Kick-off: unmanned reconnaissance aircraft

We are a start-up that flies coast and forest watches for public agencies. They want aircraft of their own, the first ones this season. We need a fixed-wing, twin-boom pusher aircraft without a pilot, twelve a year.

**Mission**
- It carries a 20 kg mission case: 164 mm long, 200 wide, 270 high, four M6 holes at 120 x 224 mm in a foot flange 242 mm wide, 100 W at 28 V.
- A camera of its own looks all round without end and from the horizon to straight down, at 50°/s.
- Four hours at 110 km/h with the full case; dash 160 km/h.
- Take-off mass at most 120 kg.
- On-board supply: 28 V, 400 W.

**Handling**
- Span at most 5.5 m. Taken apart, no piece is longer than 2.8 m, so that it goes in a van.
- Firm grass and gravel strips. 100 mm of air under the camera at rest, and 10° nose-up at take-off without touching.

**Loads and surroundings**
- 3.8 g in flight, 3 g on the wheels in a hard landing.
- Rain, and skins at 50 °C in the sun.
- It burns petrol. No leak may reach the structure or the electronics, and the engine must stop within 3 s if the flight computer falls silent.

**Money**
Build cost at most 70,000 euros each. We cannot pay for long hand work on every airframe, nor for tools that need hundreds of aircraft to earn their price.

**Means**
We have a general workshop for small series, with suppliers for casting, machining, sheet metal, composites, moulding, printing, welding, woodwork and electronics. Engines, actuators, tyres and radios come from the market.

## Design

**What the brief loads**

- Flight: 120 kg x 9.81 x 3.8 = 4.47 kN of lift, 2.24 kN a wing.
- Landing: 120 x 9.81 x 3 / 2 = 1.77 kN on each main wheel.
- Nose wheel: 16 kg at rest with the mission case aboard, so 0.47 kN at 3 g and, at a friction of 0.8, 0.38 kN sideways.
- Mass: 120 kg less 20 of case and 20 of fuel leaves a budget of 80 kg.

**Skins without days of hand work**

1. An aircraft has 25 large skins, 300 a year. Glass laminate would be lighter and stiffer, but each skin needs laying up, curing and trimming by hand. The cost aim decides for sheet formed over a tool: ASA, 2.5 mm on the pod, 1.5 on the wing, 1 on tail and control surfaces. The cowl is PPSU, for the heat. Belly, top and sides lean 2.6° so that they leave the tool.
2. ASA is soft and grows in the sun. Metal spars therefore carry the bending, and 6 mm foam webs tie the skins together so that the panels stay flat.

**A five-metre wing in a van**

3. A one-piece wing is 5.0 m long and fails the 2.8 m limit. Each wing plugs into a box across the pod and makes a 2.5 m piece.
4. The root moment is 2.24 kN x 1.04 m = 2.3 kN·m at the outer screw. The 40 x 60 x 4 box spar has 11,150 mm³ there, at the screw's hole, so it sees 209 MPa, with the wing's own weight not deducted. At 1.5 times the load that is about 313 MPa, just over the 310 MPa at which 6061 breaks, so the spar is 7075-T6, dearer but good for over 500 MPa. One such spar to the tip would not fit, as the wing is only about 48 mm deep at 2.3 m. It steps down to 30 x 40, also in 7075, and then to 20 x 20.
5. Two 12 mm shoulder screws, 84 mm apart, hold each wing. The outer one takes 2.3 / 0.084 + 2.2 = 30 kN, or 133 MPa in double shear. The ground shoulder reaches through the whole box, so no thread is sheared.

**A stiff tail behind a propeller**

6. The booms stand 755 mm from the centre and clear the 876 mm propeller by nearly 300 mm. They are bought carbon tubes, 42 x 36. A load of 100 N on the end of one, 1.69 m behind its fitting, turns the tail by 100 x 1,690² / (2 x 180,000 x 70,300) = 0.011 rad, or 0.6°. Aluminium of the same section would turn 1.7° and weigh 0.8 kg more a side.
7. Each boom slides over a 7075 spigot bolted through the main spar, so the tail's moment does not pass through the wing's skin or its printed fairing.

**Wheels for grass**

8. Telescopic main legs damp better, but each needs its own strong root. One 7075 strip, 15 mm thick, serves both wheels. At the clamp it sees 1.77 kN x 352 mm / 3,150 mm³ = 198 MPa. Its bolts pass beside it, so no hole weakens the middle.
9. The nose wheel trails on a fork with a damped gas strut. Side load puts about 1.7 and 2.1 kN on the two 6005 steering bearings, against some 6.5 kN static rating.

**A camera under the belly**

10. In the nose the camera would take the battery's place, and the battery must sit forward to balance the engine. It hangs under the belly instead, in a 242 mm ball, pan over tilt, with a slip ring for endless turning.
11. Both axes use the same 0.6 N·m gear motor. Tilt needs about 0.1 N·m to reach 60°/s in 0.1 s, as a steel weight balances the camera. Pan needs about 0.3 N·m and has 1.6 through a 3:1 gear.

**One servo for seven jobs**

12. The elevator is the worst surface: 1,210 Pa at 160 km/h x 0.119 m² x 0.095 m x 0.25 (assumed coefficient) = 3.4 N·m. Steering needs 157 N x 0.8 x 30 mm trail = 3.8 N·m. A 6 N·m servo covers both, and one type serves throttle, rudders and ailerons too.

**Heat, petrol and a silent computer**

13. A bought 275 cc opposed twin of 18 kW drives the propeller directly. Its welded steel mount sits between rubber rings on four studs, and stays there if the rubber tears. A baffle and two ducts send the air through the fins.
14. The 26 l tank has one opening, inside a sealed-off, aired bay over a drip tray that drains below the belly. At the firewall the fuel passes through the steel stem of a shut-off valve, and the cables through a brass gland.
15. Case, computer, radios, ignition, pump and valve take 181 W. The 400 W generator leaves room for servos and turret. All loads at their peak take 19 A, above its 14 A, and the 12 Ah battery fills the gap. A relay that is open at rest feeds ignition, pump and fuel valve, and drops out 2.2 s after the last heartbeat.

**Making twelve a year**

- Skins and nose strips: vacuum-formed and trimmed; no undercuts.
- Fin roots and caps, tips, fairings, hinge blocks, turret shells: sintered nylon. Most are hollow, many are handed, and none needs a tool; each closed room has a hole of 18 mm or more to let the powder out.
- Frames, ribs, floor: laser-cut birch plywood. Webs: laser-cut foam.
- Metal spars: sawn from stock section. Plates and brackets: laser-cut, some bent.
- Hubs, shafts, housings: turned. Nose leg, and the gap in the steering housing's rim: milled.
- Bought: engine, propeller, booms, servos, steering's spring rod, gear motors, bearings, tyres, strut, brake calipers, radios, battery.

**Putting it together**

1. Bond the frames to the floor with spar box and tank; fit steering, fuel system and firewall; close the pod halves round them.
2. Clamp on the main gear; fit the nose gear.
3. Build the turret on the bench, pressing all bearings before the ball hangs on them, and fit it from below.
4. Hang the engine, with mount and baffle, on its studs.
5. Build each wing in its lower skin, mate its plug, slide it in and screw it.
6. Fit battery, case and avionics tray through the hatch.
7. Mate the boom plugs, slide the booms on, screw down the tailplane.
8. Fit cowl, covers, propeller and hatch.

The loom runs over the tank, through the wing ribs and inside the booms, with keyed plugs at the wing roots, booms and tailplane. Two side covers open the fuel bay for service.

**Check against the brief**

- Case and its bolt pattern: met, 164 x 200 x 270 mm on four M6 at 120 x 224. Its 20 kg press 746 N on the 9 mm floor at 3.8 g; the floor's strength has to be worked out.
- Take-off mass 120 kg with full case and tank: missed. The dry estimate is 92 kg against the 80 kg budget, the price of formed skins; a full tank makes 131 kg. Four hours burn 4 x 2.8 = 11.2 kg, so the dry aircraft must lose at least 3.2 kg and be fuelled by weight; glass laminate for the six largest skins has to be weighed up for this, and costs hand work; the model still has them formed. Formed, these six weigh about 10 kg (5.5 m² of ASA, 1.5 and 2.5 mm thick), so a sample has to show that nearly a third comes off.
- Four hours: missed at 120 kg. With drag at a tenth of weight, 65% propeller efficiency and 0.5 kg/kWh, it burns about 2.8 kg/h; the 8 kg of fuel left last 2.9 h. The lighter skins have to win back the rest.
- 110 and 160 km/h: to be tested. Flutter is not worked out, and the surfaces have no balance weights; a ground vibration test and a flutter sum come before the first flight, and decide whether they get some, at a cost in mass.
- Camera: the axes meet it, with endless pan and 10° up to 100° down. The clear view is missed in places: from the horizon to as much as 28° down, the nose leg and the main gear hide parts of it. Folding legs would clear most of that but add mass: may the aircraft turn to look past them instead? 50°/s: to be tested.
- 28 V, 400 W: the generator is rated for just that. What it gives at cruising revs isn't shown and has to be measured.
- Span: met, 5.0 m of 5.5. Longest piece: met, 2.5 m of 2.8.
- Air under the camera: met, 120 mm as drawn and still over 110 once spring and tyres settle, against 100. Nose-up: met, about 12° against 10°, where the fins touch first.
- 3.8 g: the root spar stays under yield, and at 1.5 times the load it reaches about 313 MPa. The 30 x 40 spar governs: about 0.78 kN·m / 2,850 mm³ = 274 MPa at its outer splice bolt, or 411 at 1.5 times the load, against the 500 MPa and more that 7075 bears; to be proof-tested.
- 3 g landing, grass and gravel: to be tested. With full side load the nose wheel twists the steering by 0.38 kN x 30 mm = 11 N·m, and by 0.38 kN x 63 mm = 24 N·m once the strut is fully in and the wheel trails further; the servo's peak is 10. The steering rod therefore has a preloaded spring. It is rigid up to 160 N, which at 30° of steering is still 160 N x 32 mm x cos 30° = 4.4 N·m against the 3.8 needed. Then it gives 17 mm either way and loads the servo with at most 260 N x 32 mm = 8.3 N·m. A straight wheel needs 32 mm x sin 30.5° = 16.2 mm of that to swing to its stop, where the steering arm meets the end of a gap in the housing's rim. There 24 N·m over 21 mm make 1.15 kN, or 65 MPa on 4.4 x 4 mm. A wheel that is already turned and thrown to the other side needs 32 mm x (sin 30° + sin 30.5°) = 32 mm, so it drives the spring solid and can overload the servo. The rod must get that travel, or the servo's arm a slip clutch, and the trial has to cover that. The main gear's spring is bent cold, which leaves stresses in its knees and stretches them by 7.5 / 127.5 = 6%. Each needs a crack test, and one a fatigue test; if it cracks, it must be bent soft and hardened afterwards.
- Rain, 50 °C skins, leaks at the fuel joints: to be tested. Leaks from the tank itself: missed. A split there would bypass the tray and wet the plywood floor; the tank needs a drained liner, which isn't in the model yet.
- Engine stop: set to 2.2 s, to be tested.
- 70,000 euros, first aircraft this season: not costed or scheduled; quotes, work hours and delivery times have to be gathered before release. Formed skins, sawn spars, flat laser parts and a single servo type serve it.
- Also: without case and fuel the nose wheel bears under a kilogram, so the aircraft goes on a tail stand before the case or battery is lifted out.

design.py (build123d, millimetres) builds the pieces and their assembly, and ends with product, the parts list, where each made piece names the folder of its shop programs. Part 1 of 6:

FILE: design.py
"""Tian Sun II: a twin-boom pusher reconnaissance aircraft. X runs aft from the nose, Y to the right wing, Z up from the runway."""

import functools
import math
from contextlib import contextmanager
from dataclasses import dataclass, replace

from build123d import *


# ---------------------------------------------------------------- sizes

POD_WALL, SKIN, THIN_SKIN = 2.5, 1.5, 1  # pod; wing; tail and control surfaces
LID_WALL = 2  # hatch and cowl carry no load; their inner face runs on from the pod's
LID_SINK = POD_WALL - LID_WALL
# Bonded edges are sanded to fit on the bench and the adhesive fills up to 0.5; all are drawn at one bond line
BOND, BUTT = 0.1, 0.08  # bond line; what a skin's edge stands back from a seam
BOND_PLAY, SLIDE_PLAY = 0.3, 0.5  # across a printed or laser-cut socket: bonded, sliding
PLY, RIB = 9, 4  # frames and rear spars; ribs
# Plywood is sanded clean of char where it is bonded, and those faces are masked from the varnish; skins are bonded to metal with an elastic adhesive
NOSE_STRIP, NOSE_LAP = 0.8, 14  # a strip inside each leading edge laps both skins: thickness; how far back it reaches

# Pod and cowl: distance from the tip, half width, keel, top, bilge radius, shoulder radius
POD = [(0, 0, 410, 410, 0, 0), (10, 29, 384, 436, 20, 21), (45, 60, 361, 476, 40, 47), (160, 110, 351, 581, 52, 70), (300, 141, 351, 668, 55, 75), (440, 161, 353, 720, 55, 72),
       (580, 170, 355, 746, 55, 66), (800, 170, 358, 763, 55, 62), (1300, 170, 364, 777, 55, 62), (1800, 170, 370, 791, 55, 62)]
POD_BAYS = [12, 45, 100, 180, 280, 400, 500, 580, 690, 820, 980, 1140, 1300, 1460, 1620, 1790]
COWL = [(0, 0, 632, 632, 0, 0), (15, 72, 556, 700, 60, 60), (60, 130, 478, 762, 95, 95), (140, 164, 412, 808, 92, 92), (240, 170, 378, 828, 62, 74), (290, 170, 372, 830, 55, 66), (540, 170, 369, 824, 55, 52)]
COWL_BAYS = [30, 70, 125, 185, 240, 290, 400, 520]
DRAFT = 0.046  # dead rise of belly and top, tumblehome of the sides
POD_END, COWL_TIP, COWL_OPEN, SEAM = 1748, 2232, 15, 1
HATCH_Z, HATCH_END, HATCH_CORNER = 585, 1100, 3
HATCH_SCREWS = [(268, 601), (615, 601), (973, 601), (1075, 693)]  # x, z
FRONT_BOW, REAR_BOW = (252, 284, 560, 21), (1062, 1118, 662, 15)  # from, to, foot, depth
HATCH_BOW_WALL, HATCH_BOW_BOSS = 3, 12
LONGERON, LONGERON_Z, LONGERON_LUG = (585, 1425, 26, 5), 579, (40, 31)  # from, to, height, thickness; a lug for a hatch screw: length, height over the middle
STRAP_Z, STRAP_PITCH, STRAP = (718, 460), 22, (50, 12, 6)  # straps across the cowl's seam
STAY_SCREW, STAY, STAY_BOLTS = (1924, 638), (40, 226, 34, 4), [(27, -9), (27, 9)]  # foot, arm, width, thickness
SEAM_X, SEAM_STRAP, SEAM_STRAPS = 2040, (24, 48, 9), {"Upper seam strap": 1, "Lower seam strap": -1}  # they join the cowl's halves
CYLINDER_WINDOW = (2037, 562, 694, 138, 50, 12)  # x, bottom, top, width, upper and lower radius
EXHAUST_SLOT = (1982, 492, 84, 60)
GPS_X, GPS, PANEL_THREAD = 810, (60, 16), 12  # diameter, height
MASTER_SWITCH, SAFETY_SWITCH, STATIC_PORT, PITOT, PORT = (350, 500), (410, 500), (540, 500), (0.7, 9, 410), (2, 8, 14)  # on the right side; a port's bore, outside, length
STATIC_FLANGE = (20, 1.5)  # diameter, thickness
# Two covers open the fuel bay: on the right at the tank's stopper and the pump, on the left, under the wing, at the header tank and the valve: middle, window, pitch of the screws
COVERS, COVER_RIM, COVER_FRAME_T = {"Service": ((1646, 545), (80, 180), 140), "Inspection": ((1646, 598), (80, 112), 90)}, 12, 4
COUPLING_AT = (24, 45)  # on the service cover: aft, down
# On the right side two fans blow outside air onto the payload and under the avionics tray; it leaves beside the tank, ahead of the fuel bay
FANS, AIR_OUTLETS = [(670, 490), (887, 505)], [(1150, 505), (1250, 505)]  # x, z
FAN, FAN_PITCH, FAN_BORE, FAN_HUB, GRILLE = (60, 25, 4), 50, 57, 31, (64, 2, 7)  # side, depth, flange; grille: side, flange, height
VIDEO_AT, VIDEO_ANTENNA = (520, 60), (18, 45)  # under the belly, on the right side: diameter, height
SEAM_STRIP, NOSE_SEAM = (32, 1.2), (282, 28)  # strips lap the seam of the pod's halves inside: width, thickness; round the nose: its end on the keel, the lean of the cut
SEAM_STRIPS = {"Front keel strip": (-1, 410, 794), "Rear keel strip": (-1, 976, 1699), "Deck strip": (1, 1119, 1699)}  # below or above, from, to

# Frames, floor and what stands on them
FRAMES = {"Nose frame": 286, "Steering frame": 470, "Turret frame": 760, "Tank frame": 1005, "Front spar frame": 1336, "Rear spar frame": 1395, "Gear frame": 1558}
OPEN_FRAME_TOP, RING_FRAME_TOP, FRAME_RIM = 545, 668, 30
FLOOR_Z, FLOOR_HALF, FLOOR_NOSE = 404, 124, (152, 98, 310, 460)  # underside; half width; front end, its half width, where it widens
FLOOR_TOP = FLOOR_Z + PLY
FLOOR_WINGS, FLOOR_WINDOWS = (480, 1335), [(670, 120, 190), (1060, 64, 190), (1234, 176, 190)]  # where the floor reaches the skins; x, length, width
LIMBER, BILGE_DRAIN = 14, (1356, 10)  # water runs along the keel and out: notch in the frames; x, diameter
FIREWALL_X, FIREWALL, FACING = 1700, 12, 0.4
BAY_X = FIREWALL_X + FIREWALL + FACING
# Only metal passes the firewall: the stem of the fuel valve, and a gland with a hole for each cable
VALVE_AT, FUEL_VALVE, VALVE_STEM = (-122, 690), (22, 34), (17, 14)  # y, z; diameter, length; thread, nipple
GLAND_AT, GLAND, GLAND_LEADS = (122, 525), (20, 17, 24, 24), {"generator": (3.5, 1, 7), "throttle": (-3.5, 3, 4), "ignition": (-3, -3, 4)}  # thread M20 x 1.5, its length, flats, height; y, z, diameter
CUT_OUT_AT, CUT_OUT, CUT_OUT_PITCH = (118, 463), (40, 36, 20), 50  # the generator's, on the engine side
BATTERY, BATTERY_X, BATTERY_STOP = (151, 196, 95), 241, (12, 150)
PAYLOAD, PAYLOAD_X, PAYLOAD_BOLTS, PAYLOAD_FRAME, PAYLOAD_KG = (164, 200, 270), 670, (120, 224), (160, 248, 8), 20
TANK, TANK_X, TANK_CORNER, TANK_WALL, PAD = (532, 248, 215), 1286, 30, 3, (36, 180, 6)
TANK_Z = FLOOR_TOP + PAD[2]
TANK_STRAPS, TANK_PADS, STRAP_BAND = (1120, 1370), (1120, 1450), (25, 1.2)
TANK_STOP, STOP_PAD_Z = (2 * FLOOR_HALF + 10 - 2 * BOND, 85), FLOOR_TOP + 52
NECK_AT, NECK, STOPPER = (45, 570), (56, 34), (20, 3, 15, 6)  # at the tank's rear end: y, z; outside, length; stopper: depth, cap, length and diameter of its tubes
TANK_PORTS = {"fuel": (11, -11), "fill": (11, 11), "return": (-11, -11), "vent": (-11, 11)}  # in the stopper: y, z
LOOM_Z, COMB, BAY_SEAL_HALF = TANK_Z + TANK[2] + 18, (-44, 114, -10, 34, 3), 140  # the loom lies over the tank, in the seal and a rubber comb: left, right, under, over, thickness
LANES = {"left wing": (-78, 7), "left aerial": (-66, 3), "header": (-33, 3), "valve": (-24, 3), "left brake": (31, 3), "right brake": (38, 3), "pump": (45, 3), "ignition": (54, 4), "throttle": (64, 4),
         "right wing": (76, 7), "right aerial": (88, 4), "generator": (100, 7)}  # y, diameter
PUMP_AT, PUMP, HEADER_AT, HEADER, FOOT_PITCH = (1650, 65), (44, 68, 60), (1650, -62), (70, 68, 130), 84
DRIP_TRAY, DRIP_WALL, PLINTH = (1581, 1698, 162, 16), 1.5, (14, 5)  # under every fuel joint: from, to, half width, rim; for the feet of pump and header tank: width, height
FOOT_Z = FLOOR_TOP + PLINTH[1]
SPOUT_X, SPOUT, OUTFALL_Z = 1682, (8, 12), 337  # the tray's spout and the tank's vent end clear of the belly: bore, outside
DRAIN_X, DRAIN_D = 1606, 22  # the way out for the tank's vent and the brake leads
IGNITION_Z, IGNITION_PITCH = 450, 110
RAIL, RAIL_Z, TRAY, TRAY_X, TRAY_MOUNTS = (15, 300, 8), 529, (232, 264, 3), 887, (221, 236)
BUFFER = (15, 15, 10, 4, 4)  # rubber mount: diameter, height, stud, thread, tapped depth
GEL_MOUNT = (18, 18, 10, 4)  # diameter, height, stud, thread; on four of 2.5 N/mm the tray rings at 14 Hz, under the engine's idle, and has 10 mm to sway
TRAY_Z = RAIL_Z + RAIL[2] + GEL_MOUNT[1]
UNITS = {"Flight computer": ((-58, 2), (84, 66, 36)), "Command radio": ((-58, 76), (84, 56, 26)), "Video transmitter": ((-58, -72), (84, 56, 22))}  # place on the tray, size
BOARDS = {"Power board": ((56, 40), (100, 130)), "Turret board": ((56, -72), (90, 70))}
BOARD, BOARD_EDGE, STANDOFF, TRAY_SLOT = 1.6, 5, 8, (50, -31)
PLUGS = {"Power board": {"generator": (40, 46), "battery": (41, 29), "right wing": (41, 9), "left wing": (41, -17), "throttle": (30, -57), "engine": (42, -44), "brakes": (18, -57), "turret": (-2, -57),
                         "video": (-20, -57), "computer": (-43, -20), "radio": (-43, 14), "steering": (-43, 30), "payload": (-43, 46), "switches": (-43, -47), "fans": (-30, 59)},
         "Turret board": {"supply": (-8, 28), "pan motor": (8, -28), "pan angle": (26, -28), "slip ring": (38, 0), "computer": (-38, 10), "video": (-38, -12)}}  # where the sockets stand on the boards

# Wing: station, chord, height of the upper side over the chord line, its crest, its slope at the trailing edge
WING_ROWS = [(165, 597, 68, 0.33, 11.5), (2300, 408, 36, 0.30, 8.9), (2520, 389, 23, 0.30, 6.2)]
TRAILING_X, WING_Z, DIHEDRAL, INCIDENCE, EDGE = 1735, 678, 0.85, 1.7, 1.6  # EDGE: half the thickness of a trailing edge
ROOT_Y, PANEL_END, HALF_SPAN, TIP_RAKE, TIP_BEVEL = 175, 2300, 2500, 0.29, 0.6
SPAR_X, SPAR, SPAR_SPAN, SPAR_BOLTS = -365, (40, 60, 4, 3), (8, 1100), (30, 114)  # width, height, wall, corner
SPAR_NOSE, ROOT_BUSH, SPLICE_BUSH = (6, 3, 10), (12, 18), (6.2, 12)  # lead-in: length, taper, spigot; bore and outside of the bushes
OUTER_SPAR, OUTER_SPAN, SPLICE_BOLTS = (30, 40, 2, 2), (890, 1930), (915, 1075)
SPAR_WINDOW, SPAR_WINDOWS = 25, (830, 872, 960, 995, 1030)  # outside the boom, where the main spar bears no twist
TIP_SPAR, TIP_SPAN = (20, 20, 1.5, 1.5), (1800, 2380)
SPAR_BOX, SPAR_BOX_Z, SPAR_BOX_HALF, NUT_BAR, LINER = (50, 72, 4), 710.7, 130, (20, 8, 12), (250, 56, 0.8)  # nut bar: eye, waist, thickness
# Each wing hangs on the ground shoulders of two screws ISO 7379, in reamed holes; they clamp the box through sleeves in the frames, metal on metal
WING_SCREW, FRAME_SLEEVE = (12, 70, 10, 16), (12.5, 20)  # shoulder, its length, thread, its length; bore, outside
DOWEL, DOWEL_X, DOWEL_Z, DOWEL_SPAN, DOWEL_BOX = 12, -160, 18, (112, 312), (16, 16, 1.5, 296)
BOOM_Y, BOOM_Z, BOOM_D, BOOM_WALL, BOOM_START = 755, 715.2, 42, 3, -319
BOOM_SCREWS, BOOM_SADDLE, BOOM_PLAY = (-295, -225), (18, 5), 0.08  # near the front end, where the spigot has taken the boom's moment; saddle: diameter, thickness; on the spigot
BOOM_MOUNT, SLEEVE_D, SLEEVE_START = 50, 48, -285
FITTING_FOOT, FITTING_BOLTS, FITTING_ROUND, FITTING_END, FITTING_BORE = (58, 44), (43.6, 28), 80, -40, 25  # the boom's fitting on the spar: height and width
FITTING_NECK, FITTING_WINDOW, BACKING_T = 2, 14, 8
FITTING_MOUTH = (30, 160)  # behind the screws the spigot is bored wider, as its share of the moment falls: diameter, depth
RIB_STATIONS = [ROOT_Y + RIB / 2, 300, 510, BOOM_Y - (BOOM_MOUNT + RIB) / 2 - BOND, BOOM_Y + (BOOM_MOUNT + RIB) / 2 + BOND, 960, 1293, 1620, 1970]
WIRE_X, WIRE_Z, WIRE_D, CROSSING_X, CROSSING_Z = -290, 32, 18, -330, 36  # cable way through the ribs and the boom fitting
SPAR_Z = SKIN + BOND
LIP, PRINT_WALL, END_WALL, FAIRING_RIM = 10, 1.6, 1.2, 5

# Control surfaces: one section for all, with three hinges each
FLAP_CHORD, FLAP_NOSE, COVE, REAR_SPAR_X, FLAP_GAP = 95, 10, -104, -107, 3
FLAP_SLOPE = math.degrees(math.asin((FLAP_NOSE - EDGE) / FLAP_CHORD))
AILERON, RUDDER, ELEVATOR = (1300, 2297, 85), (-135, 572, 85), (-628, 628, 85)  # from, to, outer hinges from the ends
HINGE_BLOCK, HINGE_ARM, HINGE_TONGUE, HINGE_PIN, NOTCH = 36, 6, 8, 4, (11, 26)
HINGE_PLAY, HINGE_FLOAT = 0.25, 2.25  # each way: the hinge at the horn locates a surface, the others let it grow with the heat
LINK, HORN, HORN_T, BALL_W, LINK_SHANK, ROD_D = 165, 32, 6, 8, 16, 8
SPRING_CASE = (20, 90)  # on the steering's rod: diameter, length
SERVO, SERVO_SCREWS = (54, 90, 26), [(x, y) for x in (-18, 18) for y in (18, 84)]
COVER, COVER_Y, COVER_SCREWS, SERVO_WINDOW, ARM_SLOT = (84, 140, 1.5), 43, (71, 127), (58, 114, 4), (40, 9)

# Tail: station up the fin, chord, half thickness
FIN_ROWS = [(-230, 318, 18), (-36, 520, 30), (630, 338, 19)]
FIN_X, FIN_CANT, FIN_RAKE, FIN_FOOT, FIN_SKIN, TAIL_CREST = 1972, 14, 4, -190, (70, 555), 0.28
FIN_SPAR_X, FIN_SPAR, FIN_RIB_Y, SOCKET = -200, (20, 1, 10, 575), 310, (-528, -325)
TAIL_X, TAIL_Z, TAIL_CHORD, TAIL_HIGH, TAIL_SKIN, TAIL_END = 3856, 1270, 495, 31, 570, 628
TAIL_SPAR_X, TAIL_SPAR, TAIL_RIBS = -340, (25, 1, 600), (-200, 200)
TAIL_BOLTS, TAIL_BOLT_Y = [(-374, 32, 75), (-230, 25, 60)], 609  # x, height of the seat, length
CAP_SPIGOT, FIN_PIN = (11, 2), (4, 50, 25)  # locates the tailplane: diameter, height; sets a fin's lean: diameter, length, from the boom's end
LOOM_PLUG, LOOM_PLUG_X, PLUG_ROOM = (13.8, 14, 10, 8), -290, 18  # in the booms and the tailplane: body, its length, nose, its length
WHIP_X, WHIP_SEAT, WHIP = -300, 32, (500, 150, 5, 13)  # height, height of its base, rod, base
WHIP_PILLAR = 30  # from skin to skin under the whip
STUB_AT, STUB = (-385, 1360), (10, 70)  # the command radio's second aerial, under the left wing: diameter, length

# Spanwise webs of rigid core foam tie the skins to each other and to the spars. They leave panels that stay flat 35 K above the workshop, and in a pull of 3.8 g: x, from, to
WEB_T, WEB_SLOT, WEB_HOLES = 6, 10, 70  # thickness; what is left under a rib; pitch of the holes
INBOARD, OUTBOARD = (ROOT_Y + RIB + BOND, RIB_STATIONS[3] - RIB / 2 - BOND), (RIB_STATIONS[4] + RIB / 2 + BOND, PANEL_END - LIP - 1)
TAIL_BAY, FIN_BAY = (LIP + 1 - TAIL_SKIN, TAIL_SKIN - LIP - 1), (FIN_SKIN[0] + LIP + 1, FIN_SKIN[1] - LIP - 1)
MAIN_WEB, OUTER_WEBS = -341.9, (-348, -311.8)  # bonded to the spars' sides
WEBS = {"Wing": [(-465, INBOARD[0], 955), (-407, INBOARD[0], 1615), (-388, 1625, 2150), *((x, *INBOARD) for x in (MAIN_WEB, -275, -226, -178, -124, -66)),
                 (OUTER_WEBS[0], SPAR_SPAN[1] + 1, OUTBOARD[1]), (OUTER_WEBS[1], 850, TIP_SPAN[0] - 1), *((x, *OUTBOARD) for x in (-276, -236, -196, -156)), (-58, OUTBOARD[0], 1290)],
        "Tail": [(x, *TAIL_BAY) for x in (-415, -365, -315, -260, -210, -162)],
        "Fin": [(-418, FIN_BAY[0], 200), (-368, FIN_BAY[0], 380), *((x, *FIN_BAY) for x in (-318, -268, -218, -168))]}

# Nose gear
STEER_X, KNEE, NOSE_AXLE, STRUT_FOOT, STRUT_HEAD = 378, (268, 213), (408, 80), (332, 188), (393, 288)
LEG_T, LEG_TOP, LEG_HEAD, KNEE_R, LUG, LEG_BORE, LEG_PIN_Z = 28, 337, (340, 420, 304), 13, (10, 10), 25, 324
FORK_GAP, FORK_T, FORK_R, FORK_PIN = 56, 6, 11, 12
NOSE_TYRE, NOSE_HUB = (160, 48), (80, 40)
STEER_D, STEER_FOOT, STEER_ARM_Z, STEER_SCREWS, HOUSING, HOUSING_BOLTS = 20, 346, 440, 7, (56, 90, 6), 36
STEER_BEARING, STEER_HEAD, STEER_COLLAR = "6005", 434, 31  # the top of the upper bearing; what bears on the inner rings
STEER_RELIEF = 0.5  # the shaft ends short of its arm, so that the screws always clamp the inner rings
STEER_ARM, STEER_STOP = (16, 7), (30.5, 7)  # radii of the arm's ends; the housing's rim stops the arm: angle, height over the upper bearing
DOUBLER, STEER_HOLE = (96, 200, 4), HOUSING[0] + 0.3
STROKE, KNEE_RANGE = 19, 17

# Main gear
AXLE_X, TRACK, TYRE, RIM, TYRE_WALL = 1540, 800, (265, 88), (101.6, 55, 122, 3), 7  # tyre 4.10/3.50-4 on a four-inch rim: bead, width, flange, its thickness
AXLE_Z = TYRE[0] / 2
# The spring is bent cold in its full temper, to eight times its thickness: its knees are rounder than those of one that is heat-treated after bending
BOW_TOP, BOW_FLAT, BOW_HALF, BOW_SLOPE, BOW_T, BOW_R, BOW_WIDTH = 358, 83, 322, 28, 15, 120, (84, 56)
BOW_BOLTS, BOW_SPACER, GEAR_PLATE = (102, 76), 20, (150, 10, 116)  # the bolts pass beside the spring; plate: width, thickness, width in front
# A beam behind the gear frame and a cleat on the rear spar frame take the plate's load into the frames by bolts
BEAM, BEAM_FOOT, BEAM_SCREWS = (12, 34, 20), (42, 74), (50, 66)  # thickness, depth in the middle and at the ends; each foot passes the floor: from, to; y
BEAM_EAR, EAR_Y, EAR_BOLTS = (20, 521), 147, (436, 461, 486, 511)  # width, top; on the frame's post; z
CLEAT, CLEAT_SCREWS, CLEAT_BOLTS = (20, 3, 170), (12, 48), (10.5, (-70, -25, 25, 70))  # leg, wall, length; into the plate: from the corner, y; through the sill: from the corner, y
CLAMP, SADDLE_T = (122, 20, 12, 0.5), 8  # length, width, depth under the spring, what it stands off the saddle
BOW_END, BOW_EAR, BOW_PAD, AXLE_FLATS = 72, 76, 17, 30  # the leg's flat end, under, behind and over the axle
BOW_EDGE = 0.3  # its cut edges are broken, for the hand and against cracks
HUB_BOLTS, HUB_WEB, HUB_POCKET, HUB_HALF, VALVE = 33, 5, (23, 46), 30, (8, 41, 10)  # valve: stem, its radius, its slot
HUB_RING, CARRIER, DISC_BOLTS = (27, 39), (41, 44, 52, 4, 7), 47  # bore, length; bore, tube, flange, floor, rim
DISC, DISC_OFF, CALIPER_ANGLE, CALIPER_BOLTS = (150, 3, 85), 61, -41, (66, 13)

# Turret
TURRET_X, TURRET_Z, BALL_R, PAN_ANGLE, TILT_ANGLE = 885, 241, 121, 213, 13
DRUM_HALF, COLLAR_R, COLLAR_TOP, BALL_WALL, WINDOW = 58, 84, 129, 2.5, (66, 3, 115.5)  # window: diameter, thickness, seat
SIDE_DISC, DISC_SCREWS, TILT_HUB_SCREWS, TRUNNION_SCREWS = (204, 2), 96, 24, 13.5
MOTOR_FACE, ARM_Y, ARM, ARM_SCREWS, ARM_GROMMET, SHELL_SCREWS = 46, 70, (40, 8), 12, (16, 74), (74, 30)
CAMERA, CAMERA_SCREWS = (20, 108, 50, 60), [(x, z) for x in (35, 75) for z in (-18, 18)]
BRIDGE_T, PAN_FLANGE_SCREWS, PAN_BEARINGS, PAN_HOUSING_SCREWS, GEAR_SCREWS = 5, 28, (142, 163), 40, 16.5
PAN_FLANGE, PAN_RECESS = (90, 6), (70, 3)  # the housing's flange under the turret plate; the room in it for the shaft's flange: diameter, depth
TURRET_PLATE, TURRET_MOUNTS, TURRET_POSTS, MOTOR_PLATE = (174, 4, 144), 78, 54, (130, 3)
POST, POST_D, POST_SPIGOT, POST_TAP = 50, 10, (6, 2.5), (4, 11)  # the spigots lie in reamed holes and keep the gears at their distance
PAN_PILOT, GEAR_PILOT, KEY_HOLE = 60, (25, 3), 9  # housing in plate; gear in shaft; the way to the screws of the cheeks
GEAR_MODULE, PAN_TEETH, PINION_TEETH, GEAR_FACE, GEAR_Z, BACKLASH = 1, 72, 24, 8, 172, 0.1
PAN_CENTRES = GEAR_MODULE * (PAN_TEETH + PINION_TEETH) / 2
GEAR_MOTOR, MOTOR_SCREWS, SLIP_RING = (28, 81, 6, 25, 16), 11, (22, 44, 8, 17.5)
ROTOR_BUSH = 12
COUNTERWEIGHT, WEIGHT_SCREWS = (76, 116, 44, 20), [(-83, s * 12) for s in (-1, 1)]  # it balances the camera about the tilt axis: from, to, height, thickness
CODE_RING, READ_HEAD, HEAD_AT, HEAD_SCREWS = (40, 68, 2), (10, 26, 9), 33, 9  # an absolute encoder on each axis
RING_SEAT, PAN_HEAD_ANGLE = 186, 240
BELLY_HOLES = [(STEER_X, 0, HOUSING[0] + 4), (TURRET_X, 0, 178), (BILGE_DRAIN[0], 0, BILGE_DRAIN[1]), (DRAIN_X, 0, DRAIN_D), (SPOUT_X, 0, SPOUT[1] + 1),
               *((AXLE_X + s * BOW_BOLTS[0] / 2, BOW_BOLTS[1] / 2, BOW_SPACER + 2) for s in (-1, 1))]

# Engine and propeller
CRANK_Z, ENGINE_X, CYLINDER_X, STAGGER, CRANKCASE = 632, 1910, 127, 8, (220, 124, 110)
MOUNT_SQUARE, ENGINE_BOLTS, MOUNT_T, MOUNT_TUBE, TUBE_Y, TUBE_Z = 160, 96, 5, (18, 1.5), 78, (48, 26)
# Each corner of the mount lies between two rubber rings on a stud, and stays there if the rubber tears
ISOLATOR, STUD, STUD_FLANGE, STUD_FLATS = (36, 17, 18), (8, 12, 26, 15), 3, 32  # ring: diameter, height, spigot; stud: thread, shank, front and rear end
# A baffle across the cowl sends the air of the scoop through a duct round each cylinder, to the carburettor and under the heat shield
BAFFLE_T, BAFFLE_GAP, BAFFLE_SEAL, BAFFLE_HOLE = 1.2, 10, (20, 2), 16  # thickness; room to the cowl; seal: width, thickness; for a grommet
BAFFLE_WINDOWS = [((-115, 0), (38, 104)), ((115, 0), (38, 104)), ((0, 153), (56, 22)), ((0, -192), (100, 8))]  # middle, size
BAFFLE_LEADS = {"left": (-128, -79), "right": (128, -79), "pickup": (0, -79), "fuel": (-62, 116)}
DUCT, DUCT_ROOT, DUCT_ENDS = (140, 68, 1.8), (22.5, 60, 19), {1: 182, -1: 86}  # wall, its end, bend; a flange's edge and its notch; where the upper and lower flange end
DUCT_SCREWS, DUCT_SCREW_Y = {1: (32, 150), -1: (32, 72)}, 27.5
SHIELD, SHIELD_Z, SHIELD_BEND, SHIELD_NOTCH = (14, 196, 122, 80, 0.4), -182, 25, (36, 27)  # from, to, half width, height, thickness; round a tail pipe: width, foot
CAN, CAN_Y, CAN_BOSSES, TAIL_PIPE = (66, -105, 55), 45, (-75, 30), (22, 220)  # diameter, from, to; a tail pipe ends well out in the airstream: diameter, y
MOUNT_X = BAY_X + STUD_FLANGE + ISOLATOR[1]
MOUNT_GAP = ENGINE_X - BAFFLE_T - MOUNT_X - 2 * MOUNT_T
THROTTLE, THROTTLE_SHELF = (80, -28, 102), ((-14, 92), (8, 52), 2)  # from the engine's origin; the shelf's edges in the middle and at the ends, its thickness
EXHAUST_Y, EXHAUST_Z, EXHAUST_BOLTS = 100, -60, 26
PROP_X, PROP_ANGLE, PROP_HUB, PROP_BOLTS, PROP_SPIGOT = 2245, 79, (110, 50), 37.5, 25
PROP_PITCH = 560
BLADE = [(40, 56, 30), (90, 62, 24), (140, 72, 16), (200, 78, 12), (270, 72, 9.5), (340, 61, 7.5), (400, 47, 5.5), (438, 34, 4.5)]  # radius, chord, thickness

# Standard parts
PITCH = {3: 0.5, 4: 0.7, 5: 0.8, 6: 1, 8: 1.25, 10: 1.5, 12: 1.75}
CLEAR = {3: 3.4, 4: 4.5, 5: 5.5, 6: 6.6, 8: 9}
CAP_HEAD = {3: (5.5, 2.5), 4: (7, 3), 5: (8.5, 4), 6: (10, 5), 8: (13, 6)}  # ISO 4762: diameter, key
BUTTON_HEAD = {4: (7.6, 2.2, 2.5), 6: (10.5, 3.3, 4)}  # ISO 7380: diameter, height, key
LOCK_NUT = {4: (7, 3.2, 5), 5: (8, 4.7, 6.3), 6: (10, 5.2, 7), 8: (13, 6.8, 9.2), 12: (18, 10.8, 14.4)}  # ISO 10511: flats, hexagon, height
WASHER = {4: (4.3, 9, 0.8), 5: (5.3, 10, 1), 6: (6.4, 12, 1.6), 8: (8.4, 16, 1.6), 12: (13, 24, 2.5)}  # ISO 7089
WEDGE_WASHER = {5: (5.4, 9, 1.8), 6: (6.5, 10.8, 1.8), 8: (8.7, 13.5, 2.5)}  # DIN 25201, under the screws of the engine, its mount and the propeller
THICK_WASHER, LARGE_WASHER = (4.3, 12, 1.6), (5.3, 15, 1)  # DIN 7349, over reamed holes and on plywood; ISO 7093, on plywood
WOOD_NUT_HOLE = 5.5
BEARINGS = {"6001": (12, 28, 8, 17.1), "6003": (17, 35, 10, 22.8), "6005": (25, 47, 12, 32), "6804": (20, 32, 7, 23.8), "6808": (40, 52, 7, 44.2)}  # bore, outside, width, inner ring
PRESS, SQUEEZE, SEAL_GIVE = 0.012, 0.4, 0.55  # interference of bearing rings (k5, N7); what a rubber wall gives; what the edge of a flat seal gives
INSERTS = {4: 6, 6: 12, 8: 12}
UP, DOWN = (Align.CENTER, Align.CENTER, Align.MIN), (Align.CENTER, Align.CENTER, Align.MAX)

# Frames of reference, on the right side
WING = Pos(TRAILING_X, 0, WING_Z) * Rot(DIHEDRAL, 0, 0)  # its flat underside is z = 0
CHORD = Pos(0, 0, EDGE) * Rot(0, INCIDENCE, 0)  # the plane in which the wing's skins meet
BOOM = Pos(TRAILING_X, BOOM_Y, BOOM_Z) * Rot(0, INCIDENCE, 0)
FIN_IN_BOOM = Pos(FIN_X, 0, 0) * Rot(90 + FIN_CANT, 0, 0) * Rot(0, 0, -FIN_RAKE)
FIN = BOOM * FIN_IN_BOOM
TAIL = Pos(TAIL_X, 0, TAIL_Z) * Rot(0, INCIDENCE, 0)
COWL_AT = Pos(COWL_TIP, 0, 0) * Rot(0, 0, 180)
PAN = Pos(TURRET_X, 0, TURRET_Z) * Rot(0, 0, PAN_ANGLE)
ENGINE = Pos(ENGINE_X, 0, CRANK_Z)
AILERON_AT = Pos(-FLAP_CHORD, 0, FLAP_NOSE) * Rot(0, FLAP_SLOPE, 0)
TAIL_FLAP_AT = Pos(-FLAP_CHORD, 0, 0)
X, Y, Z = Vector(1, 0, 0), Vector(0, 1, 0), Vector(0, 0, 1)


# ---------------------------------------------------------------- shapes that several pieces share

def facing(point, way, across=None):
    """The place at a point whose z runs along way."""
    return Plane(point, x_dir=across, z_dir=way).location


def circle_of(radius, count, start=0):
    return [(radius * math.cos(a), radius * math.sin(a)) for a in (math.radians(start + 360 * k / count) for k in range(count))]


def grid(dx, dy, x=0, y=0):
    return [(x + i * dx / 2, y + j * dy / 2) for i in (-1, 1) for j in (-1, 1)]


def block(x0, x1, y0, y1, z0, z1):
    return Solid.make_box(x1 - x0, y1 - y0, z1 - z0, Plane((x0, y0, z0)))


def rod(d, start, end):
    way = Vector(end) - Vector(start)
    return Solid.make_cylinder(d / 2, way.length, Plane(start, z_dir=way))


def holes(d, spots):
    """Round holes in the sketch that is open."""
    with Locations(*spots):
        Circle(d / 2, mode=Mode.SUBTRACT)


def drill(d, places, depth):
    """Holes that go down from each place, in the part that is open."""
    with Locations(*places):
        Cylinder(d / 2, depth, align=DOWN, mode=Mode.SUBTRACT)


def tap(size, places, depth):
    """Blind threads, with the core hole three pitches deeper."""
    core = size - PITCH[size]
    drill(size, places, depth)
    drill(core, places, depth + 3 * PITCH[size])
    with Locations(*(p * Pos(0, 0, -depth - 3 * PITCH[size]) for p in places)):
        Cone(0, core / 2, 0.3 * core, align=DOWN, mode=Mode.SUBTRACT)


def turned(*profile):
    """A round piece from its (radius, z) corners."""
    with BuildPart() as piece:
        with BuildSketch(Plane.XZ):
            Polygon(*profile, align=None)
        revolve(axis=Axis.Z)
    return piece.part


def make_sleeve(bore, outside, length):
    return turned((bore / 2, 0), (outside / 2, 0), (outside / 2, length), (bore / 2, length))


def mirrored(piece):
    with BuildPart() as other:
        add(piece)
        mirror(about=Plane.XZ, mode=Mode.REPLACE)
    return other.part


def box_tube(width, height, wall, corner, start, end):
    """A length of box section along Y."""
    with BuildPart() as tube:
        with BuildSketch(Plane.XZ.offset(-end)):
            if corner:
                RectangleRounded(width, height, corner)
            else:
                Rectangle(width, height)
            Rectangle(width - 2 * wall, height - 2 * wall, mode=Mode.SUBTRACT)
        extrude(amount=end - start)
    return tube.part


def angle_piece(foot, leg, width, t):
    """Sheet with one square bend: the foot lies on z = 0 along +x, the leg stands on x = 0."""
    with BuildPart() as piece:
        with BuildSketch(Plane.XZ) as side:
            Polygon((0, 0), (foot, 0), (foot, t), (t, t), (t, leg), (0, leg), align=None)
            fillet(side.vertices().sort_by_distance((t, t, 0))[0], 1.5 * t)
            fillet(side.vertices().sort_by_distance((0, 0, 0))[0], 2.5 * t)
        extrude(amount=width / 2, both=True)
    return piece.part


def between(rows, x):
    """The sizes at x, on smooth curves through the rows."""
    u = [math.sqrt(r[0]) for r in rows]
    k = max(i for i in range(len(rows) - 1) if u[i] <= math.sqrt(x))
    rates = [[(b - a) / (u[i + 1] - u[i]) for a, b in zip(rows[i], rows[i + 1])] for i in range(len(rows) - 1)]
    slopes = [rates[0], *([2 * p * q / (p + q) if p * q > 0 else 0 for p, q in zip(a, b)] for a, b in zip(rates, rates[1:])), rates[-1]]
    h = u[k + 1] - u[k]
    t = (math.sqrt(x) - u[k]) / h
    return [(1 + 2 * t) * (1 - t) ** 2 * a + t * (1 - t) ** 2 * h * p + t * t * (3 - 2 * t) * b + t * t * (t - 1) * h * q for a, b, p, q in zip(rows[k], rows[k + 1], slopes[k], slopes[k + 1])][1:]


def ring(rows, x, wall=0, ease=0):
    """The outline across the pod or cowl at x, wall under its outer face: flat belly, sides and top between round corners."""
    here, ahead = between(rows, x), between(rows, x + 0.01)
    side, low, high = (wall * math.hypot(1, (b - a) / 0.01) for a, b in zip(here[:3], ahead[:3]))
    bilge, shoulder, lean = here[3] - (side + low) / 2 + ease, here[4] - (side + high) / 2 + ease, math.atan(DRAFT)
    keel, top = here[1] + low, here[2] - high
    y0 = here[0] - side - bilge + DRAFT * -ease
    z0 = keel + DRAFT * y0 + bilge / math.cos(lean)
    under = top - shoulder / math.cos(lean)
    y1 = (y0 + DRAFT * (z0 - under) + (bilge - shoulder) / math.cos(lean)) / (1 - DRAFT ** 2)
    corners = [(y0, z0, bilge, (lean - math.pi / 2, lean - math.pi / 4, lean)), (y1, under - DRAFT * y1, shoulder, (lean, math.pi / 4, math.pi / 2 - lean))]
    edges = []
    for s in (1, -1):
        p = [(x, 0, keel), *((x, s * (y + r * math.cos(a)), z + r * math.sin(a)) for y, z, r, angles in corners for a in angles), (x, 0, top)]
        edges += [Edge.make_line(*p[:2]), Edge.make_three_point_arc(*p[1:4]), Edge.make_line(*p[3:5]), Edge.make_three_point_arc(*p[4:7]), Edge.make_line(*p[6:])]
    return Wire(edges)


def hull(rows, stations, wall):
    """A body lofted bay by bay between the stations."""
    faces = [Face(ring(rows, x, wall)) for x in (stations[0], stations[-1])]
    for a, b in zip(stations, stations[1:]):
        bay = Solid.make_loft([ring(rows, (math.sqrt(a) + k * (math.sqrt(b) - math.sqrt(a)) / 4) ** 2, wall) for k in range(5)])
        faces += [f for f in bay.faces() if f.geom_type != GeomType.PLANE or abs(f.normal_at().X) < 0.999]
    return Solid(Shell(faces))


@functools.cache
def pod(wall=0):
    return hull(POD, [0.5 + 1.1 * wall, *POD_BAYS], wall)


@functools.cache
def cowl(wall=0):
    return hull(COWL, [9 + wall, *COWL_BAYS], wall).moved(COWL_AT)


@functools.cache
def on_skin(x, z):
    """The place on the right side of pod or cowl, with z out of the skin and x aft."""
    point, normal = min((pod() if x < POD_END else cowl()).find_intersection_points(Axis((x, 400, z), -Y)), key=lambda hit: -hit[0].Y)
    return facing(point, normal, X - normal * normal.X)


def across(place):
    """The same place on the left side."""
    p = Plane(place)
    return facing(*(Vector(v.X, -v.Y, v.Z) for v in (p.origin, p.z_dir, p.x_dir)))


def flank(chord, high, crest, slope, sink=0, end=0):
    """One side of an aerofoil whose trailing edge is x = 0, sink under its face: points for a chain of arcs from the nose over the crest, then one straight to end."""
    k, crest = math.tan(math.radians(slope)), crest * chord
    run = 2 * (chord - crest - (high - EDGE) / k)
    curve = [(crest * u * u - chord, high * (1.6 * u - 0.4 * u ** 2 - 0.2 * u ** 4), 2 * crest * u, high * (1.6 - 0.8 * u - 0.8 * u ** 3)) for u in (i / 20 for i in range(21))]
    curve += [(crest - chord + run * u, high - k * run * u * u / 2, 1, -k * u) for u in (i / 10 for i in range(1, 11))]
    return [*((x + sink * dz / math.hypot(dx, dz), z - sink * dx / math.hypot(dx, dz)) for x, z, dx, dz in curve), (end, EDGE - k * end - sink * math.hypot(1, k))]


def tapered(rows, y, outline):
    """The outline at station y, on straight lines between those of the rows."""
    a, b = next((a, b) for a, b in zip(rows, rows[1:]) if y <= b[0] or b is rows[-1])
    return [tuple(u + (v - u) * (y - a[0]) / (b[0] - a[0]) for u, v in zip(p, q)) for p, q in zip(outline(*a[1:]), outline(*b[1:]))]


def wing_top(y, sink=0, end=0):
    return tapered(WING_ROWS, y, lambda *row: flank(*row, sink, end))


def wing_bottom(y, sink=0, end=0):
    rise = 0.86 * math.tan(math.radians(INCIDENCE))
    return [(x, -z) for x, z in tapered(WING_ROWS, y, lambda chord, *_: flank(chord, EDGE + rise * chord, 0.11, INCIDENCE, sink, end))]


def fin_side(y, sink=0, end=COVE):
    return tapered(FIN_ROWS, y, lambda *row: flank(*row, TAIL_CREST, FLAP_SLOPE, sink, end))


def tail_side(y, sink=0, end=COVE):
    return flank(TAIL_CHORD, TAIL_HIGH, TAIL_CREST, FLAP_SLOPE, sink, end)


def flap_side(y, sink=0, end=FLAP_CHORD):
    """One side of a control surface, round its hinge line."""
    slope, r = math.asin((FLAP_NOSE - THIN_SKIN - BOND) / FLAP_CHORD), FLAP_NOSE - sink
    return [*((-r * math.cos(a), r * math.sin(a)) for a in (k * (math.pi / 2 + slope) / 2 for k in range(3))), (end, (r - end * math.sin(slope)) / math.cos(slope))]


def chain(points, y):
    p = [(x, y, z) for x, z in points]
    return [*(Edge.make_three_point_arc(*p[i:i + 3]) for i in range(0, len(p) - 2, 2)), Edge.make_line(*p[-2:])]


def foil(side, y, sink, end):
    """The whole outline at station y."""
    upper = side(y, sink, end)
    lower = wing_bottom(y, sink, end) if side is wing_top else [(x, -z) for x, z in upper]
    return Wire([*chain(upper, y), *chain(lower, y), Edge.make_line((end, y, upper[-1][1]), (end, y, lower[-1][1]))])


def plank(side, stations, sink=0, end=0):
    return Solid.make_loft([foil(side, y, sink, end) for y in stations], ruled=True)


def gauge(side):
    return SKIN if side in (wing_top, wing_bottom) else THIN_SKIN


def lip(side, start, stop, end):
    """The spigot on which two skins are bonded."""
    sink = gauge(side) + BOND
    return plank(side, (start, stop), sink, end) - plank(side, (start - 1, stop + 1), sink + PRINT_WALL, end - PRINT_WALL)


def skin(side, start, stop):
    """One formed skin between two stations."""
    def outline(y):
        outer, inner = side(y), side(y, gauge(side))
        return Wire([*chain(outer, y), *chain(inner, y), *(Edge.make_line((a[0], y, a[1]), (b[0], y, b[1])) for a, b in ((outer[0], inner[0]), (outer[-1], inner[-1])))])
    seam = Plane.XY if side(start)[1][1] > 0 else Plane.YX
    return Solid.make_loft([outline(start + BOND), outline(stop - BOND)], ruled=True).split(seam.offset(BUTT))


def nose_at(side, start, stop):
    """The middle of a leading edge, with y along it and z forward."""
    a, b = (Vector(side(y)[0][0], y, 0) for y in (start, stop))
    return facing((a + b) / 2, Z.cross(b - a), Z)


def nose_core(side, start, stop, sink):
    """What lies sink under an aerofoil's face, seen from its leading edge."""
    return plank(side, (start - 14, stop + 14), sink, FLAP_CHORD / 2 if side is flap_side else REAR_SPAR_X).moved(nose_at(side, start, stop).inverse())


def nose_strip(side, start, stop):
    """Both skins are bonded onto it; on a control surface it is a half round."""
    sink, half = gauge(side) + BOND, (stop - start) / 2
    with BuildPart() as strip:
        add(nose_core(side, start, stop, sink))
        add(block(-50, 50, -half, half, -(FLAP_NOSE if side is flap_side else NOSE_LAP), 1), mode=Mode.INTERSECT)
        add(nose_core(side, start, stop, sink + NOSE_STRIP), mode=Mode.SUBTRACT)
    return strip.part


def clear_of_strip(side, y):
    """Cuts a rib's nose back, in the sketch that is open."""
    with Locations((side(y + RIB / 2)[0][0] + NOSE_LAP + 2, 0)):
        Rectangle(50, 200, align=(Align.MAX, Align.CENTER), mode=Mode.SUBTRACT)


def rib_face(side, y, end, turn=Location()):
    """The room inside the skins at station y, laid flat."""
    return Face(foil(side, y, gauge(side) + BOND, end)).moved(Rot(-90, 0, 0) * turn * Pos(0, -y, 0))


def stations_of(surface):
    start, stop, inset = surface
    return start + inset, (start + stop) / 2, stop - inset


def servo_frame_at(surface_at, y):
    """A linkage's frame: on the hinge line, x aft along the skin, the horn toward -z."""
    return surface_at * Pos(0, y, 0) * Rot(0, -FLAP_SLOPE, 0)


AILERON_LINK = servo_frame_at(AILERON_AT, stations_of(AILERON)[0])
ELEVATOR_LINK = servo_frame_at(TAIL_FLAP_AT, stations_of(ELEVATOR)[1])
RUDDER_LINK = servo_frame_at(TAIL_FLAP_AT, stations_of(RUDDER)[0])  # in the left fin, whose inner face is -z
SERVO_SEAT = Pos(-LINK, 0, -FLAP_NOSE)
COVER_SPOTS = grid(*COVER_SCREWS, y=COVER_Y)


def servo_window(link, screws=CLEAR[4]):
    """Cuts a servo's opening and the holes for its cover in the part that is open."""
    seat = link * SERVO_SEAT
    with BuildSketch(Plane(seat * Pos(0, COVER_Y, -2))) as window:
        RectangleRounded(*SERVO_WINDOW)
    extrude(window.sketch, amount=12, mode=Mode.SUBTRACT)
    drill(screws, [seat * Pos(x, y, 10) for x, y in COVER_SPOTS], 12)


# ---------------------------------------------------------------- pod

STRAP_X = POD_END + SEAM / 2
SPAR_HOLE = ((WING * Pos(SPAR_X, 160, SPAR_Z + SPAR[1] / 2)).position, (SPAR[0] + 2, SPAR[1] + 3, 3.5))
ROOT_HOLES = [((WING * Pos(DOWEL_X, 160, DOWEL_Z)).position, DOWEL + 3), ((WING * Pos(WIRE_X, 160, WIRE_Z)).position, WIRE_D + 4)]
POD_SCREWS = [(STRAP_X - STRAP_PITCH / 2, z) for z in STRAP_Z]
COWL_SCREWS = [*((STRAP_X + STRAP_PITCH / 2, z) for z in STRAP_Z), STAY_SCREW]


@functools.cache
def pod_half():
    with BuildPart() as half:
        add(pod())
        add(block(0, POD_END, BUTT, 300, 300, 900), mode=Mode.INTERSECT)
        add(pod(POD_WALL), mode=Mode.SUBTRACT)
        with BuildSketch(Plane.XZ.offset(10)):
            with Locations((0, HATCH_Z + 300)):
                RectangleRounded(2 * HATCH_END, 600, HATCH_CORNER)
            with Locations((SPAR_HOLE[0].X, SPAR_HOLE[0].Z)):
                RectangleRounded(*SPAR_HOLE[1])
            for centre, d in ROOT_HOLES:
                with Locations((centre.X, centre.Z)):
                    Circle(d / 2)
        extrude(amount=-300, mode=Mode.SUBTRACT)
        for x, y, d in BELLY_HOLES:
            drill(d, [Pos(x, y, FLOOR_Z)], 80)
        drill(CLEAR[4], [on_skin(*s) * Pos(0, 0, 2) for s in POD_SCREWS], 8)
    return half.part


PITOT_AT = facing(PITOT, -X)


@functools.cache
def on_belly(x, y):
    point, normal = min(pod().find_intersection_points(Axis((x, y, 0), Z)), key=lambda hit: hit[0].Z)
    return facing(point, normal, X - normal * normal.X)


def cover_at(name):
    return on_skin(*COVERS[name][0])


def cover_screws(name):
    _, (width, _), pitch = COVERS[name]
    return grid(width + COVER_RIM, pitch)


def cover_holes_of(name):
    return [(cover_at(name) * Pos(x, y, 0), CLEAR[4]) for x, y in cover_screws(name)]


FAN_SPOTS = grid(FAN_PITCH, FAN_PITCH)


def fitting_holes():
    """In the right side: each place with its drill."""
    grilles = [(on_skin(*spot) * Pos(x, y, 0), CLEAR[4]) for spot in FANS + AIR_OUTLETS for x, y in FAN_SPOTS]
    threads = [(place, PANEL_THREAD + 0.2) for place in (on_skin(*MASTER_SWITCH), on_skin(*SAFETY_SWITCH), on_belly(*VIDEO_AT))]
    return [*cover_holes_of("Service"), *grilles, *threads, (on_skin(*STATIC_PORT), PORT[1] + 2 * BOND), (PITOT_AT, PORT[1])]


def side_openings(name, vents=()):
    middle, window, _ = COVERS[name]
    with BuildSketch() as openings:
        with Locations(middle):
            RectangleRounded(*window, 10)
        for spot in vents:
            with Locations(spot):
                Circle(FAN_BORE / 2)
    return openings.sketch


def pierced_half(openings, drills):
    with BuildPart() as half:
        add(pod_half())
        with BuildSketch(Plane.XZ):
            add(openings)
        extrude(amount=-300, mode=Mode.SUBTRACT)
        for place, d in drills:
            drill(d, [place * Pos(0, 0, 2)], 8)
    return half.part


def make_pod_half_right():
    return pierced_half(side_openings("Service", FANS + AIR_OUTLETS), fitting_holes())


def make_pod_half_left():
    return mirrored(pierced_half(side_openings("Inspection"), cover_holes_of("Inspection")))


STRIP_SINK = POD_WALL + BOND + SEAM_STRIP[1]


def strip_holes(name):
    up, start, stop = SEAM_STRIPS[name]
    return [(x, d) for x, y, d in BELLY_HOLES if up < 0 and not y and start < x < stop]


def make_seam_strip(name):
    up, start, stop = SEAM_STRIPS[name]
    with BuildPart() as strip:
        add(pod(POD_WALL + BOND))
        add(block(start, stop, -SEAM_STRIP[0] / 2, SEAM_STRIP[0] / 2, *sorted((HATCH_Z, HATCH_Z + up * 300))), mode=Mode.INTERSECT)
        add(pod(STRIP_SINK), mode=Mode.SUBTRACT)
        for x, d in strip_holes(name):
            drill(d, [Pos(x, 0, FLOOR_Z)], 80)
    return strip.part


NOSE_SEAM_AT = Pos(NOSE_SEAM[0], 0, between(POD, NOSE_SEAM[0])[1]) * Rot(0, -90 - NOSE_SEAM[1], 0)
PITOT_HOLE = (NOSE_SEAM_AT.inverse() * PITOT_AT, PORT[1] + 1)


def make_nose_seam_strip():
    """Both its ends lie on z = 0."""
    with BuildPart() as strip:
        add(pod(POD_WALL + BOND).moved(NOSE_SEAM_AT.inverse()))
        add(block(-400, 400, -SEAM_STRIP[0] / 2, SEAM_STRIP[0] / 2, 0, 400), mode=Mode.INTERSECT)
        add(pod(STRIP_SINK).moved(NOSE_SEAM_AT.inverse()), mode=Mode.SUBTRACT)
        drill(PITOT_HOLE[1], PITOT_HOLE[:1], PORT[2])
    return strip.part


def cover_outline(name):
    """Adds a cover's outline to the sketch that is open."""
    RectangleRounded(*(size + 2 * COVER_RIM for size in COVERS[name][1]), COVER_RIM)


def make_cover_frame(name):
    with BuildPart() as frame:
        with BuildSketch():
            cover_outline(name)
            RectangleRounded(*COVERS[name][1], 10, mode=Mode.SUBTRACT)
            holes(4, cover_screws(name))
        extrude(amount=COVER_FRAME_T / 2, both=True)
    return frame.part


def make_cover(name):
    """Its slots air the fuel bay; the service cover carries the coupling through which the tank is filled and emptied."""
    with BuildPart() as cover:
        with BuildSketch():
            cover_outline(name)
            holes(CLEAR[4], cover_screws(name))
            if name == "Service":
                holes(PANEL_THREAD + 0.4, [COUPLING_AT])
            with Locations((0, -8)):
                with GridLocations(0, 14, 1, 5):
                    SlotOverall(60, 6, mode=Mode.SUBTRACT)
        extrude(amount=COVER[2] / 2, both=True)
    return cover.part


def both_sides(spots):
    return [p for s in spots for p in (on_skin(*s), across(on_skin(*s)))]


GPS_AT = Pos(GPS_X, 0, between(POD, GPS_X)[2]) * Rot(0, -math.degrees(math.atan((between(POD, GPS_X + 20)[2] - between(POD, GPS_X - 20)[2]) / 40)), 0)

def make_hatch():
    with BuildPart() as hatch:
        add(pod(LID_SINK))
        add(block(0, HATCH_END - SEAM, -300, 300, HATCH_Z + SEAM, 900), mode=Mode.INTERSECT)
        add(pod(POD_WALL), mode=Mode.SUBTRACT)
        drill(CLEAR[4], [p * Pos(0, 0, 2) for p in both_sides(HATCH_SCREWS)], 8)
        drill(PANEL_THREAD + 0.2, [GPS_AT * Pos(0, 0, 2)], 8)
    return hatch.part


def hatch_bow(start, stop, foot, depth, screw):
    """A hollow arch inside the skin on which the hatch lands, with a boss for each insert; the powder leaves by its feet."""
    t, seats = HATCH_BOW_WALL, both_sides([screw])
    with BuildPart() as room:
        add(hull(POD, (start + t, stop - t), POD_WALL + t))
        add(hull(POD, (start - 2, stop + 2), POD_WALL + depth - t), mode=Mode.SUBTRACT)
        drill(HATCH_BOW_BOSS, seats, depth + 6)
    with BuildPart() as bow:
        add(hull(POD, (start, stop), POD_WALL + 1.5 * BOND))
        add(block(start - 1, stop + 1, -300, 300, foot, 900), mode=Mode.INTERSECT)
        add(hull(POD, (start - 2, stop + 2), POD_WALL + depth), mode=Mode.SUBTRACT)
        add(room.part, mode=Mode.SUBTRACT)
        drill(5, seats, depth + 6)
    return bow.part


def make_front_hatch_bow():
    return hatch_bow(*FRONT_BOW, HATCH_SCREWS[0])


def make_rear_hatch_bow():
    return hatch_bow(*REAR_BOW, HATCH_SCREWS[3])


LONGERON_X = (LONGERON[0] + LONGERON[1]) / 2
LONGERON_HOLES = [(x - LONGERON_X, LONGERON_Z - z) for x, z in HATCH_SCREWS[1:3]]


def longeron_at():
    return on_skin(LONGERON_X, LONGERON_Z)


def make_longeron():
    """Runs under the hatch's sill and on through both spar frames."""
    with BuildPart() as bar:
        with BuildSketch() as outline:
            Rectangle(LONGERON[1] - LONGERON[0], LONGERON[2])
            with Locations(*((x, 0) for x, _ in LONGERON_HOLES)):
                Rectangle(*LONGERON_LUG, align=(Align.CENTER, Align.MAX))
            fillet([v for v in outline.vertices() if v.Y < 0 and abs(v.X) < (LONGERON[1] - LONGERON[0]) / 2 - 1], 6)
            holes(4, LONGERON_HOLES)
        extrude(amount=LONGERON[3] / 2, both=True)
    return bar.part


def make_cowl_strap():
    with BuildPart() as strap:
        with BuildSketch():
            RectangleRounded(*STRAP[:2], 4)
            holes(4, [(-STRAP_PITCH / 2, 0), (STRAP_PITCH / 2, 0)])
        extrude(amount=STRAP[2] / 2, both=True)
    return strap.part


def cylinder_window():
    x, bottom, top, width, upper, lower = CYLINDER_WINDOW
    with BuildSketch() as window:
        with Locations((x, (bottom + top) / 2)):
            Rectangle(width, top - bottom)
        fillet(window.vertices().group_by(Axis.Y)[-1], upper)
        fillet(window.vertices().group_by(Axis.Y)[0], lower)
        with Locations(EXHAUST_SLOT[:2]):
            SlotOverall(*EXHAUST_SLOT[2:])
    return window.sketch


@functools.cache
def on_seam(up):
    """The place of a screw beside the cowl's upper or lower seam."""
    point, normal = max(cowl().find_intersection_points(Axis((SEAM_X, SEAM_STRAP[1] / 4, CRANK_Z), Z)), key=lambda hit: up * hit[0].Z)
    return facing(point, normal, X - normal * normal.X)


def cowl_screws():
    return [*(on_skin(*spot) for spot in COWL_SCREWS), *(on_seam(up) for up in SEAM_STRAPS.values())]


def seam_strap(up):
    length, width, thick = SEAM_STRAP
    start, stop = (COWL_TIP - SEAM_X + s * length / 2 for s in (-1, 1))
    with BuildPart() as strap:
        add(hull(COWL, (start, stop), POD_WALL + 1.5 * BOND).moved(COWL_AT))
        add(block(POD_END, COWL_TIP, -width / 2, width / 2, *sorted((CRANK_Z, CRANK_Z + up * 300))), mode=Mode.INTERSECT)
        add(hull(COWL, (start - 2, stop + 2), POD_WALL + thick).moved(COWL_AT), mode=Mode.SUBTRACT)
        drill(5, [on_seam(up), across(on_seam(up))], 20)
    return strap.part


def make_upper_seam_strap():
    return seam_strap(1)


def make_lower_seam_strap():
    return seam_strap(-1)


@functools.cache
def make_cowl_half_right():
    with BuildPart() as half:
        add(cowl(LID_SINK))
        add(block(POD_END + SEAM, COWL_TIP - COWL_OPEN, BOND, 300, 300, 900), mode=Mode.INTERSECT)
        add(cowl(POD_WALL), mode=Mode.SUBTRACT)
        with BuildSketch(Plane.XZ):
            add(cylinder_window())
        extrude(amount=-300, mode=Mode.SUBTRACT)
        drill(CLEAR[4], [place * Pos(0, 0, 2) for place in cowl_screws()], 8)
    return half.part


def make_cowl_half_left():
    return mirrored(make_cowl_half_right())


def stay_at():
    side = Plane(on_skin(*STAY_SCREW) * Pos(0, 0, -POD_WALL - BOND))
    return facing((BAY_X, side.origin.Y, side.origin.Z), X, -Vector(0, side.z_dir.Y, side.z_dir.Z))


STAY_HOLE = facing((STAY[3], 0, STAY_SCREW[0] - BAY_X), X)


def make_cowl_stay():
    with BuildPart() as stay:
        add(angle_piece(*STAY))
        drill(CLEAR[5], [Pos(x, y, STAY[3]) for x, y in STAY_BOLTS], STAY[3])
        drill(4, [STAY_HOLE], STAY[3])
    return stay.part


def frame_face(x, sink=POD_WALL + BOND):
    """The room inside the pod at x, laid flat; its corners stand back from the skin."""
    return Plane.YZ.offset(x).to_local_coords(Face(ring(POD, x, sink, 1.5)))


WING_BOLTS = [(s * p.Y, p.Z) for p in ((WING * Pos(0, y, SPAR_Z + SPAR[1] / 2)).position for y in SPAR_BOLTS) for s in (-1, 1)]
BEAM_X, CLEAT_X, PLATE_Z = FRAMES["Gear frame"] + PLY + BOND + BEAM[0] / 2, FRAMES["Rear spar frame"] + PLY + BOND, FLOOR_Z - GEAR_PLATE[1]
EAR_SPOTS, SILL_SPOTS = [(s * EAR_Y, z) for s in (-1, 1) for z in EAR_BOLTS], [(y, PLATE_Z - CLEAT_BOLTS[0]) for y in CLEAT_BOLTS[1]]
BEAM_SPOTS, CLEAT_SPOTS = [(BEAM_X, s * y) for s in (-1, 1) for y in BEAM_SCREWS], [(CLEAT_X + CLEAT_SCREWS[0], s * CLEAT_SCREWS[1]) for s in (-1, 1)]
CUT_OUT_BOLTS = [(CUT_OUT_AT[0], CUT_OUT_AT[1] + s * CUT_OUT_PITCH / 2) for s in (-1, 1)]


def make_frame(name):
    x = FRAMES[name]
    half = min(FLOOR_HALF + 5, between(POD, x)[0] - FRAME_RIM)
    top = RING_FRAME_TOP if x > HATCH_END else 900
    with BuildPart() as frame:
        with BuildSketch() as outline:
            add(frame_face(x))
            if x > STEER_X:
                with BuildSketch(mode=Mode.SUBTRACT):
                    Rectangle(SEAM_STRIP[0] + 1, 900, align=(Align.CENTER, Align.MIN))
                    add(frame_face(x, STRIP_SINK + BOND), mode=Mode.SUBTRACT)
            with Locations((0, (FLOOR_Z - BOND + top) / 2)):
                Rectangle(2 * half, top - FLOOR_Z + BOND, mode=Mode.SUBTRACT)
            if x > HATCH_END:
                fillet([v for v in outline.vertices() if abs(v.Y - top) < 0.01 and abs(abs(v.X) - half) < 0.01], 20)
            else:
                with Locations((0, OPEN_FRAME_TOP + 200)):
                    Rectangle(400, 400, mode=Mode.SUBTRACT)
            if "spar" in name:
                holes(FRAME_SLEEVE[1] + BOND_PLAY, WING_BOLTS)
                seat = Plane(longeron_at() * Pos(x - LONGERON_X, 0, -POD_WALL - BOND))
                for s in (-1, 1):
                    with Locations(Pos(s * seat.origin.Y, seat.origin.Z) * Rot(0, 0, s * math.degrees(math.atan(DRAFT)))):
                        Rectangle(2 * LONGERON[3] + 3 * BOND, LONGERON[2] + 1, mode=Mode.SUBTRACT)
            if x > BILGE_DRAIN[0]:
                holes(LIMBER, [(0, between(POD, x)[1] + POD_WALL)])
            if name == "Rear spar frame":
                holes(CLEAR[4], SILL_SPOTS)
            if name == "Gear frame":
                holes(CLEAR[5], EAR_SPOTS)
                holes(48, [(y, 742) for y in (-68, 0, 68)])
                with Locations((0, FLOOR_Z)):
                    Rectangle(GEAR_PLATE[0] + 2 * BOND_PLAY, 2 * (GEAR_PLATE[1] + BOND), mode=Mode.SUBTRACT)
        extrude(amount=PLY / 2, both=True)
    return frame.part


def firewall_bolts():
    stay = [(stay_at() * Pos(x, y, 0)).position for x, y in STAY_BOLTS]
    return [(s * p.Y, p.Z) for p in stay for s in (1, -1)] + [(s * IGNITION_PITCH / 2, IGNITION_Z) for s in (1, -1)]


def firewall(t):
    with BuildPart() as wall:
        with BuildSketch():
            add(frame_face(FIREWALL_X))
            holes(CLEAR[8], grid(MOUNT_SQUARE, MOUNT_SQUARE, y=CRANK_Z))
            holes(CLEAR[5], firewall_bolts())
            holes(CLEAR[4], CUT_OUT_BOLTS)
            holes(GLAND[0] + 0.3, [GLAND_AT])
            holes(PANEL_THREAD + 0.3, [VALVE_AT])
        extrude(amount=t / 2, both=True)
    return wall.part


def make_firewall():
    return firewall(FIREWALL)


def make_firewall_facing():
    return firewall(FACING)


BRACKET = (42, 130, COVER[0], 3)  # the steering servo's: foot, leg, width, thickness
BRACKET_AT = facing((STEER_X + LINK, -FLAP_NOSE, FLOOR_TOP), Z, -Y)
BRACKET_BOLTS = [(28, -30), (28, 30)]
FOOT_BOLTS = [(x, y + s * FOOT_PITCH / 2) for x, y in (PUMP_AT, HEADER_AT) for s in (-1, 1)]


def floor_edge(x):
    """How far the floor reaches toward the skin."""
    hit = Edge.make_line((x, 0, FLOOR_Z), (x, 300, FLOOR_Z)).distance_to_with_closest_points(ring(POD, x, POD_WALL + BOND))
    return x, hit[1].Y
